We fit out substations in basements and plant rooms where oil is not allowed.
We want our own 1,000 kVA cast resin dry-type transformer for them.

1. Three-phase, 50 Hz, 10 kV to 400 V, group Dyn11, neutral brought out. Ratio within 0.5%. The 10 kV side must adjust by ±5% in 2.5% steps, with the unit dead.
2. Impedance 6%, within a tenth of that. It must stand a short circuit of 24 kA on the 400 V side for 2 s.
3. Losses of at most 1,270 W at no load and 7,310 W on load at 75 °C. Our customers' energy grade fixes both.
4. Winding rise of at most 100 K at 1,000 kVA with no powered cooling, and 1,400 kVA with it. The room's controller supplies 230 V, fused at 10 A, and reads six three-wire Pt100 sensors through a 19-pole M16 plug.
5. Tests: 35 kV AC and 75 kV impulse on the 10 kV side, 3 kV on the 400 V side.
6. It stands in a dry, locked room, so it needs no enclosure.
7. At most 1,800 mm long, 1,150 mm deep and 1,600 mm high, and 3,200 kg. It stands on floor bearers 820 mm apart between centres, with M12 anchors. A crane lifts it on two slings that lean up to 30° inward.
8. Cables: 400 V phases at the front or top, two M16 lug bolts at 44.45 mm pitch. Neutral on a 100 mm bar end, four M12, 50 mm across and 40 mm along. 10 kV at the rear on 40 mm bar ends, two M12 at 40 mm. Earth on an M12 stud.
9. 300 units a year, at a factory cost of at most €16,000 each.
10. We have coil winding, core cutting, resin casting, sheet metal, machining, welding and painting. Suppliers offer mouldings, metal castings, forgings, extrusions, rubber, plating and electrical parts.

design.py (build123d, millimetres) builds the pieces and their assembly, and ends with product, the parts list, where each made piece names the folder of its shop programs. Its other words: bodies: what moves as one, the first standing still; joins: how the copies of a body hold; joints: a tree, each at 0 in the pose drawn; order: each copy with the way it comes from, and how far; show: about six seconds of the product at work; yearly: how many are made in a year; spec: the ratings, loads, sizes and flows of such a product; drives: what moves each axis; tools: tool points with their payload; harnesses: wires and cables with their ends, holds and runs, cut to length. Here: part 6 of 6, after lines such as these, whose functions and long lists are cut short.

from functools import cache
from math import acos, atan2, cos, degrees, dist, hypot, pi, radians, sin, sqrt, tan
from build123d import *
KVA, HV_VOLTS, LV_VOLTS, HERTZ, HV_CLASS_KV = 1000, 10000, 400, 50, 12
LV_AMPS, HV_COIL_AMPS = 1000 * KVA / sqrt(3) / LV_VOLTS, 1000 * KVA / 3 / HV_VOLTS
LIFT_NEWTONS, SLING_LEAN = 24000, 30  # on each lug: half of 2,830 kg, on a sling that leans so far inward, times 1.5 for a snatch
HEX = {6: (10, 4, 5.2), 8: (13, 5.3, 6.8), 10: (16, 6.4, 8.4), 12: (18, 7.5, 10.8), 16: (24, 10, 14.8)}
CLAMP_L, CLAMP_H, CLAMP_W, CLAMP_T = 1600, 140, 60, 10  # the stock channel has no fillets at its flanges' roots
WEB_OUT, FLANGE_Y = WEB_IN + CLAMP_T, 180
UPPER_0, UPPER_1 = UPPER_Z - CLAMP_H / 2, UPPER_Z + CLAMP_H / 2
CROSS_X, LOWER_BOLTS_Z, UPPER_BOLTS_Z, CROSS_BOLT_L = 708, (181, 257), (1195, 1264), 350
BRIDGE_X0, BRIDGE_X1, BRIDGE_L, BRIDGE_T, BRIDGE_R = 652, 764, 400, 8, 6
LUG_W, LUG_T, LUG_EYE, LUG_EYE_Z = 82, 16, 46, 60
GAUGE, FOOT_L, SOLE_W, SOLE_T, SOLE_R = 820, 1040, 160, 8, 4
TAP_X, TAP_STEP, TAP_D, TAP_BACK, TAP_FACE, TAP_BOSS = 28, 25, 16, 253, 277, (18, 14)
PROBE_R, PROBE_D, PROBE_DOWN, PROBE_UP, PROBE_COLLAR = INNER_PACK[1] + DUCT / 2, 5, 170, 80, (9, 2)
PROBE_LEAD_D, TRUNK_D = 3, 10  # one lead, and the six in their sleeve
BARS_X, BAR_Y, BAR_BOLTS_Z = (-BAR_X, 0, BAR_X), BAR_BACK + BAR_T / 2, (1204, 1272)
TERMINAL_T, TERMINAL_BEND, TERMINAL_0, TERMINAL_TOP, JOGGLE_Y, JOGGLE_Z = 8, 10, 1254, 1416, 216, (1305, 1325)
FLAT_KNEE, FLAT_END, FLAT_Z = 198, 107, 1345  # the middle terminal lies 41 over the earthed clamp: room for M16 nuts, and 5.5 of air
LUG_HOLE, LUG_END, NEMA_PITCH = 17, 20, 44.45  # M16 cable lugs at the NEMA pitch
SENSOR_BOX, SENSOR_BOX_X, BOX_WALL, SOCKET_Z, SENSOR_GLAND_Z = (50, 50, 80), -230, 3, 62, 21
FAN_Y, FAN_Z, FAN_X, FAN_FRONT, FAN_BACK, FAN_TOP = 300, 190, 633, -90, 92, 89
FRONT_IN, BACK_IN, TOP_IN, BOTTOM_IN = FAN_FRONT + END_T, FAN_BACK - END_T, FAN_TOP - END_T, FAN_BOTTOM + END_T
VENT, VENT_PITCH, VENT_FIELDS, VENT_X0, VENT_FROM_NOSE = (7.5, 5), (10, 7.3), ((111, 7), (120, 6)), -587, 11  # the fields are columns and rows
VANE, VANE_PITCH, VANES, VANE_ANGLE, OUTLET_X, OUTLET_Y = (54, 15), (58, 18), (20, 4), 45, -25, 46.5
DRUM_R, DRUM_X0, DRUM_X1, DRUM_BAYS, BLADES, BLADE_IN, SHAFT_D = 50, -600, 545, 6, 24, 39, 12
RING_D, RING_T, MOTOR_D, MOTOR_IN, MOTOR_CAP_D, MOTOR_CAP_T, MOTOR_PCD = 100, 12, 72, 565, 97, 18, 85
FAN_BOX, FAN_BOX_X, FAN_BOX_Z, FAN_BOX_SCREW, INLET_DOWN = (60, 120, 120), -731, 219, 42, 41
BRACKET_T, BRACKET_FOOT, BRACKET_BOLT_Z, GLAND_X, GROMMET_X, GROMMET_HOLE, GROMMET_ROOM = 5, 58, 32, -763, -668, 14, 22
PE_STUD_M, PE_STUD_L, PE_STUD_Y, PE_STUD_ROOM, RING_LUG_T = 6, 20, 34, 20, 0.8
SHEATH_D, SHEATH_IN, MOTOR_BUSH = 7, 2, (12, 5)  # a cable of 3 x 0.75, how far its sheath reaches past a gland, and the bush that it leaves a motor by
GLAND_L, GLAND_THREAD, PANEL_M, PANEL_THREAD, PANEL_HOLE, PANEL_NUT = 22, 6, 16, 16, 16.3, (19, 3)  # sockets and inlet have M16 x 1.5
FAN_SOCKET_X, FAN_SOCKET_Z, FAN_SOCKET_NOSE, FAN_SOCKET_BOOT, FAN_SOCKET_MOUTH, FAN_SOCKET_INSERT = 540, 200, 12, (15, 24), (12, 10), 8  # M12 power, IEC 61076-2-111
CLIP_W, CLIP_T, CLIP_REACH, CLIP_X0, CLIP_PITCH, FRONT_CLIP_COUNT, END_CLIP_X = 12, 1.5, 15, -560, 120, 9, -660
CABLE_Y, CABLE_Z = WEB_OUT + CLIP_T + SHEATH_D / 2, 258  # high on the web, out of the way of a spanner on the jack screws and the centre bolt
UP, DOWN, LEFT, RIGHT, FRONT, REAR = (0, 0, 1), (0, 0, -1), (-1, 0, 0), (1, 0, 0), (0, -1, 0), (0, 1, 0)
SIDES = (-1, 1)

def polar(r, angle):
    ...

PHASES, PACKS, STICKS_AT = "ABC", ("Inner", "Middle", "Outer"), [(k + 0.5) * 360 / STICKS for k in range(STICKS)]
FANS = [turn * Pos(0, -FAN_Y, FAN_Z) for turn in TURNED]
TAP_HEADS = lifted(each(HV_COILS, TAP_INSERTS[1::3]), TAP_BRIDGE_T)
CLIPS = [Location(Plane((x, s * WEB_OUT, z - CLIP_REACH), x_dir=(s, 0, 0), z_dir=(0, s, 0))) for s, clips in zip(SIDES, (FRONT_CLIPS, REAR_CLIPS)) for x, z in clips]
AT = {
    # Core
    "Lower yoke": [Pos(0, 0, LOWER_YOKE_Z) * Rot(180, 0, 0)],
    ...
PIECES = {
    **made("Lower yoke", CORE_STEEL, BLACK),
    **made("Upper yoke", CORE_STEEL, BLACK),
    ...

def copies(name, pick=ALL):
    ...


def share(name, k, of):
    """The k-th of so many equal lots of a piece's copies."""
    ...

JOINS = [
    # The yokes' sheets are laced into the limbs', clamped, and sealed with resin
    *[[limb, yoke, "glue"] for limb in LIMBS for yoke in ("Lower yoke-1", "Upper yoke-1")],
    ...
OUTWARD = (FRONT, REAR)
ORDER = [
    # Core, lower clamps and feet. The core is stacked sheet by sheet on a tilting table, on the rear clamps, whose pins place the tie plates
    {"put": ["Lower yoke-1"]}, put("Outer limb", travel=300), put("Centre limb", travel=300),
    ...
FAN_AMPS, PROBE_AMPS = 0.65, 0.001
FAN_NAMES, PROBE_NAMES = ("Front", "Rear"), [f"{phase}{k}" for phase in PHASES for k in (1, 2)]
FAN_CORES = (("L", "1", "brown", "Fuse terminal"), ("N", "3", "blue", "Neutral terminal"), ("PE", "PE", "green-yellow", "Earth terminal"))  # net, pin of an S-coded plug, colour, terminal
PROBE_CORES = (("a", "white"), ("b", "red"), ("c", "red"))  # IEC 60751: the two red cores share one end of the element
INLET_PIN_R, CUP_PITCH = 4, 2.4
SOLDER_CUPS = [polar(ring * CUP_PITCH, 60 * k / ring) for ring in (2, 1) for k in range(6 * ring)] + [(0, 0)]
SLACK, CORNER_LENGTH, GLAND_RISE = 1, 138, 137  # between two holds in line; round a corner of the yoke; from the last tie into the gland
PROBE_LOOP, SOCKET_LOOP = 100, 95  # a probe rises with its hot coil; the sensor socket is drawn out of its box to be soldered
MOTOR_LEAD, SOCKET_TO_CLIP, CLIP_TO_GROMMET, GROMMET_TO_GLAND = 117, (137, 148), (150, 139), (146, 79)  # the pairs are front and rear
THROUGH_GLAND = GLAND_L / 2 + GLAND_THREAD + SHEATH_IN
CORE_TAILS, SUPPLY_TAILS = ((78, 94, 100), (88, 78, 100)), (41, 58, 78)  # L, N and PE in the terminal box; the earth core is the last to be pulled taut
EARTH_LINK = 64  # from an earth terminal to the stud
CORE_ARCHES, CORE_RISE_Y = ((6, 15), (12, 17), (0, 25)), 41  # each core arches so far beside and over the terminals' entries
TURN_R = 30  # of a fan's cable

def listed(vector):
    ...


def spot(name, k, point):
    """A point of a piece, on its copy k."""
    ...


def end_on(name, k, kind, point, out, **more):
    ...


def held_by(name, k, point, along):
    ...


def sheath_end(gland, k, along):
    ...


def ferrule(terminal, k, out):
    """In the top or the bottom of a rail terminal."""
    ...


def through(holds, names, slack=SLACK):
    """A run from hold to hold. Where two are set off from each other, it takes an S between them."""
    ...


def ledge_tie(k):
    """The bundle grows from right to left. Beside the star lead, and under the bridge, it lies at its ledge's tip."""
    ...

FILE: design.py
def probe_harness():
    """Ties are ETFE, for 150 C. Silicone-glass sleeve, for 180 C and 4 kV, covers the leads past the star lead, round the yoke's end and on into the gland.
    The six screens end free at the probes, and are joined in a solder sleeve to one wire for the last pin: the controller alone earths them."""
    ties = {f"tie{k + 1}": ledge_tie(k) for k in range(len(AT["Lead ledge"]))}
    names, probes = list(ties), {name: end_on("Probe", k, "lead", (0, 0, PROBE_UP), UP) for k, name in enumerate(PROBE_NAMES)}
    joins_at = {probe: next(k for k, tie in enumerate(ties.values()) if tie["at"][0] < end["at"][0]) for probe, end in probes.items()}
    stretch = lambda a, b, slack=SLACK: through(ties, names[joins_at[a]:joins_at[b] + 1], slack)
    cups = {str(n): spot("Sensor socket", 0, (*cup, -PANEL_THREAD)) for n, cup in enumerate(SOLDER_CUPS, 1)}
    cores = {name: [[name + tag, str(i), str(len(PROBE_CORES) * k + i), colour, PROBE_AMPS] for i, (tag, colour) in enumerate(PROBE_CORES, 1)] for k, name in enumerate(PROBE_NAMES)}
    width, depth, _ = SENSOR_BOX
    loop = [listed((SENSOR_BOX_X + width / 4, FLANGE_Y + y, UPPER_1 + z)) for y, z in ((0, SENSOR_GLAND_Z + width / 4), (depth / 4, SOCKET_Z - width / 4))]
    return {
        "name": "Probes", "after": "Sensor box screw-1",
        "ends": {**probes, "strip": sheath_end("Sensor gland", 0, RIGHT), "socket": end_on("Sensor socket", 0, "solder", (0, 0, -PANEL_THREAD), REAR, pins=cups)},
        "holds": {**ties, "gland": held_by("Sensor gland", 0, (0, 0, GLAND_L / 2), RIGHT)},
        "runs": [*[[probe, PROBE_LOOP, names[k]] for probe, k in joins_at.items()],
                 stretch("C2", "C1"),
                 {"via": stretch("C1", "B2", slack=0), "cover": "sleeve"},  # laid straight, so that it keeps 6 of air to the star lead
                 stretch("B2", "A2"),
                 {"via": stretch("A2", "A1"), "cover": "sleeve"},
                 {"via": [*through(ties, names[joins_at["A1"]:]), GLAND_RISE, "gland", THROUGH_GLAND, "strip"], "cover": "sleeve"},
                 ["strip", SOCKET_LOOP, *loop, "socket"]],
        "cables": [{"kind": "3x0.14 screened PTFE cable", "d": PROBE_LEAD_D, "from": name, "to": "strip", "cores": cores[name]} for name in PROBE_NAMES],
        "wires": [*[[net, f"strip.{pin}", f"socket.{pin}", f"0.14 mm2 PTFE {colour}", amps] for lead in cores.values() for net, _, pin, colour, amps in lead],
                  ["screen", f"strip.{len(cups)}", f"socket.{len(cups)}", "0.14 mm2 PTFE black"]]}


def supply_harness():
    """The inlet's own leads, into the bottom of the first fuse, the first neutral and the second earth terminal."""
    pins = {net: spot("Mains inlet", 0, (*polar(INLET_PIN_R, 30 + 120 * k), -PANEL_THREAD)) for k, (net, *_) in enumerate(FAN_CORES)}
    return {
        "name": "Fan supply", "after": "Terminal jumper-1",
        "ends": {"inlet": end_on("Mains inlet", 0, "lead", (0, 0, -PANEL_THREAD), REAR, pins=pins),
                 **{net: ferrule(terminal, k, DOWN) for (net, _, _, terminal), k in zip(FAN_CORES, (0, 0, 1))}},
        "runs": [["inlet", length, net] for net, length in zip(pins, SUPPLY_TAILS)],
        "wires": [[net, f"inlet.{net}", f"{net}.1", f"1.5 mm2 600 V {colour}", 0 if net == "PE" else len(FANS) * FAN_AMPS] for net, _, colour, _ in FAN_CORES]}


def earth_harness():
    """From the bottom of the first earth terminal to the stud in the bracket."""
    return {
        "name": "Frame earth", "after": "Terminal jumper-1",
        "ends": {"terminal": ferrule("Earth terminal", 0, DOWN), "stud": end_on("Earth stud", 0, f"ring M{PE_STUD_M}", (0, 0, -BRACKET_T - HEX[PE_STUD_M][2]), FRONT, row=LEFT)},
        "runs": [["terminal", EARTH_LINK, "stud"]],
        "wires": [["PE", "terminal.1", "stud.1", "2.5 mm2 600 V green-yellow"]]}


def fan_cable(k, start, end):
    cores = [[f"L fused {k + 1}" if net == "L" else net, pin, pin, colour, 0 if net == "PE" else FAN_AMPS] for net, pin, colour, _ in FAN_CORES]
    return {"kind": "3x0.75 silicone cable 500 V", "d": SHEATH_D, "from": start, "to": end, "cores": cores}


def feed_harness(k):
    """From a fan's socket along the clamp, through web and gland, into the top of its three terminals. The rear cable turns back behind its socket."""
    s, inward, cable = SIDES[k], OUTWARD[1 - k], fan_cable(k, "socket", "strip")
    socket, grommet = end_on("Fan socket", k, "mould", (0, 0, -FAN_SOCKET_BOOT[1]), (s, 0, 0)), held_by("Grommet", k, (0, 0, -CLAMP_T / 2), inward)
    clips = {f"clip{n + 1}": held_by("Cable clip", n, (0, -CLIP_REACH, CABLE_Y - WEB_OUT), LEFT) for n, clip in enumerate(CLIPS) if s * clip.position.Y > 0}
    terminals = {net: ferrule(terminal, k, UP) for net, _, _, terminal in FAN_CORES}
    u_turn = [[socket["at"][0] + TURN_R, (FLANGE_Y + CABLE_Y) / 2, (FAN_SOCKET_Z + CABLE_Z) / 2]] if s > 0 else []
    swing = [grommet["at"][0] + TURN_R, s * (WEB_OUT + TURN_R), FAN_BOX_Z]
    tails = [["strip", length, [x + s * beside, s * CORE_RISE_Y, z], [x + s * beside, (s * CORE_RISE_Y + y) / 2, z + over], net]
             for net, length, (beside, over) in zip(terminals, CORE_TAILS[k], CORE_ARCHES) for x, y, z in [terminals[net]["at"]]]
    return {
        "name": f"{FAN_NAMES[k]} fan feed", "after": copies("Clip bolt")[-1],
        "ends": {"socket": socket, "strip": sheath_end("Fan gland", k, inward), **terminals},
        "holds": {**clips, "grommet": grommet, "gland": held_by("Fan gland", k, (0, 0, GLAND_L / 2), inward)},
        "runs": [["socket", SOCKET_TO_CLIP[k], *u_turn, *through(clips, list(clips)[::-1]), CLIP_TO_GROMMET[k], swing, "grommet", GROMMET_TO_GLAND[k], "gland", THROUGH_GLAND, "strip"], *tails],
        "cables": [cable],
        "wires": [[net, f"strip.{pin}", f"{terminal}.1", f"0.75 mm2 silicone {colour}", amps] for terminal, (net, _, pin, colour, amps) in zip(terminals, cable["cores"])]}


def motor_harness(k):
    """It comes with the motor, and is plugged through the channel's open end once the fan is screwed down."""
    return {
        "name": f"{FAN_NAMES[k]} motor lead", "after": "Fan screw-1",
        "ends": {"motor": end_on("Motor case", k, "lead", (MOTOR_CAP_D / 2 + MOTOR_BUSH[1], 0, MOTOR_CAP_T / 2), OUTWARD[1 - k]),
                 "plug": end_on("Fan socket", k, "M12 power 3", (0, 0, FAN_SOCKET_NOSE), (-SIDES[k], 0, 0), row=UP)},
        "runs": [["motor", MOTOR_LEAD, "plug"]],
        "cables": [fan_cable(k, "plug", "motor")]}


# Supplies, and what reaches each load:
# - 10 kV, 57.7 A from the feeder's breaker to the three HV pads; the delta tubes, series links and tap bridges close each HV coil.
#   The coils are wound so that each phase bar is in phase with the head of its HV coil.
# - 400 V, 1,443 A out of the three terminals and the neutral bar's end.
# - 230 V, 1.3 A from the temperature controller, which stands apart and fuses it at 10 A or less, through the mains inlet to the rail terminals.
#   Jumpers take L to the second fuse and N to the second neutral, the rail joins the earth terminals, and a link takes PE to the bracket's stud.
#   Each fan motor has its own 2 A fuse, a feed that ends in a socket, a lead with a plug, and a thermal cut-out inside.
# - Six Pt100 probes, 1 mA each, two in each LV coil's inner duct, on three wires each to the socket of the sensor box, where the controller plugs in.
# - Earth, from the M12 earth bolt: through pedestals, feet and cross bolts to the lower rear clamp, up the earth bar to the upper clamps,
#   and through bonding strap, core link, core strap and tail to the core at one point, all bolted metal.
#   A motor's earth core reaches its fan's case through the three end screws; the screws on the fans' end plates are spare earth points.
HARNESSES = [probe_harness(), supply_harness(), earth_harness(), *[harness(k) for harness in (feed_harness, motor_harness) for k in range(len(FANS))]]

DRUMS = ("front fan", "rear fan")
AIR_IN, AIR_OUT = Pos(0, (FRONT_IN - DRUM_R) / 2, 0), Pos(0, OUTLET_Y, TOP_IN - VANE[1])  # behind the guard, and under the lid's vanes

# A tap is changed with the unit dead: one bolt is eased, the other comes out, and the bridge swings to the next insert.
TAP_SWING, BOLT_EASED, BOLT_OUT = round(2 * degrees(atan2(TAP_STEP, 2 * TAP_X)), 2), 180, 14 * 360
TAP_BODIES, TAP_JOINTS = {}, []
for k, phase in enumerate(PHASES):
    bridge, pivot, bolt = f"tap bridge {phase}", f"tap pivot {phase}", f"tap bolt {phase}"
    pivot_at, bolt_at = (list(head.position) for head in TAP_HEADS[share("Tap bolt", k, 3)])
    TAP_BODIES |= {bridge: copies("Tap bridge", [k]), **{body: copies("Tap bolt", [2 * k + i]) + copies("Tap washer", [2 * k + i]) for i, body in enumerate((pivot, bolt))}}
    TAP_JOINTS += [
        *[{"name": screw, "type": "screw", "on": "frame", "moves": screw, "at": at, "axis": REAR, "pitch": 1.5, "range": [0, BOLT_OUT], "comes_out": True}
          for screw, at in ((pivot, pivot_at), (bolt, bolt_at))],
        {"name": bridge, "type": "hinge", "on": "frame", "moves": bridge, "at": pivot_at, "axis": REAR, "after": {pivot: BOLT_EASED, bolt: BOLT_OUT},
         "holds_by": [TAP_BODIES[pivot][1], TAP_BODIES[bridge][0]]}]


def taps(joint, value):
    return {f"tap {joint} {phase}": value for phase in PHASES}


product = {
    "name": "Cast resin dry-type transformer",
    "yearly": 300,
    "pieces": PIECES,
    "bodies": {"frame": [], **{drum: [f"{name}-{k + 1}" for name in ("Fan drum", "Hub screw", "Motor shaft", "Bearing inner ring")] for k, drum in enumerate(DRUMS)}, **TAP_BODIES},
    "joins": JOINS,
    "joints": [{"name": drum, "type": "hinge", "on": "frame", "moves": drum, "at": [0, s * FAN_Y, FAN_Z], "axis": [-s, 0, 0]} for drum, s in zip(DRUMS, SIDES)] + TAP_JOINTS,
    "drives": [{"joint": drum, "by": [f"Motor case-{k + 1}", f"Motor shaft-{k + 1}"], "rated": 0.5, "peak": 0.9, "speed": 8400, "brake": False} for k, drum in enumerate(DRUMS)],
    "harnesses": HARNESSES,
    "order": ORDER,
    "show": [{"move": taps("pivot", BOLT_EASED) | taps("bolt", BOLT_OUT), "seconds": 0.8},
             {"move": taps("bridge", TAP_SWING), "seconds": 0.8}, {"move": taps("bridge", 0), "seconds": 0.8},
             {"move": taps("pivot", 0) | taps("bolt", 0), "seconds": 0.8},
             {"move": {drum: 1440 for drum in DRUMS}, "seconds": 3, "steady": True}],
    "spec": {
        "size": [CLAMP_L, FOOT_L, TERMINAL_TOP],
        "grams": 2830000,
        "kva": KVA, "volts": HV_VOLTS, "secondary_volts": LV_VOLTS, "amps": round(LV_AMPS), "hz": HERTZ, "ka": 24, "bil_kv": 75,
        "watts_lost": 8550, "cooling": "AN/AF",
        "ip": 0,  # IP00: the unit is bare, and its room is the guard
        "flows": [{"of": "air", "in": list((fan * AIR_IN).position), "out": list((fan * AIR_OUT).position), "bore": VENT[1]} for fan in FANS],
        "swap": {"pull": UP, "grip": "Lifting lug-1", "live": False, "tools": True},
        "loads": [{"on": lug, "newtons": LIFT_NEWTONS, "way": list(sling), "at": list(Vector(s * CROSS_X, 0, UPPER_1 + BRIDGE_T + LUG_EYE_Z) + sling * (LUG_EYE / 2))}
                  for lug, s in zip(copies("Lifting lug"), SIDES) for sling in [Vector(UP).rotate(Axis.Y, -s * SLING_LEAN)]],
        "mates": [
            *[[copy, "lug M16", [x, TERMINAL_T / 2 - JOGGLE_Y, TERMINAL_TOP - LUG_END], REAR] for copy, x in zip(copies("Upright terminal"), BARS_X[::2])],
            ["Flat terminal-1", "lug M16", [0, -FLAT_END - LUG_END, FLAT_Z + TERMINAL_T / 2], UP],
            ["Neutral bar-1", "bar end 100"],
            *[[copy, "bar end 40"] for copy in copies("HV pad")],
            ["Earth bolt-1", "stud M12"],
            ["DIN rail-1", "DIN rail"],
        ],
    },
}
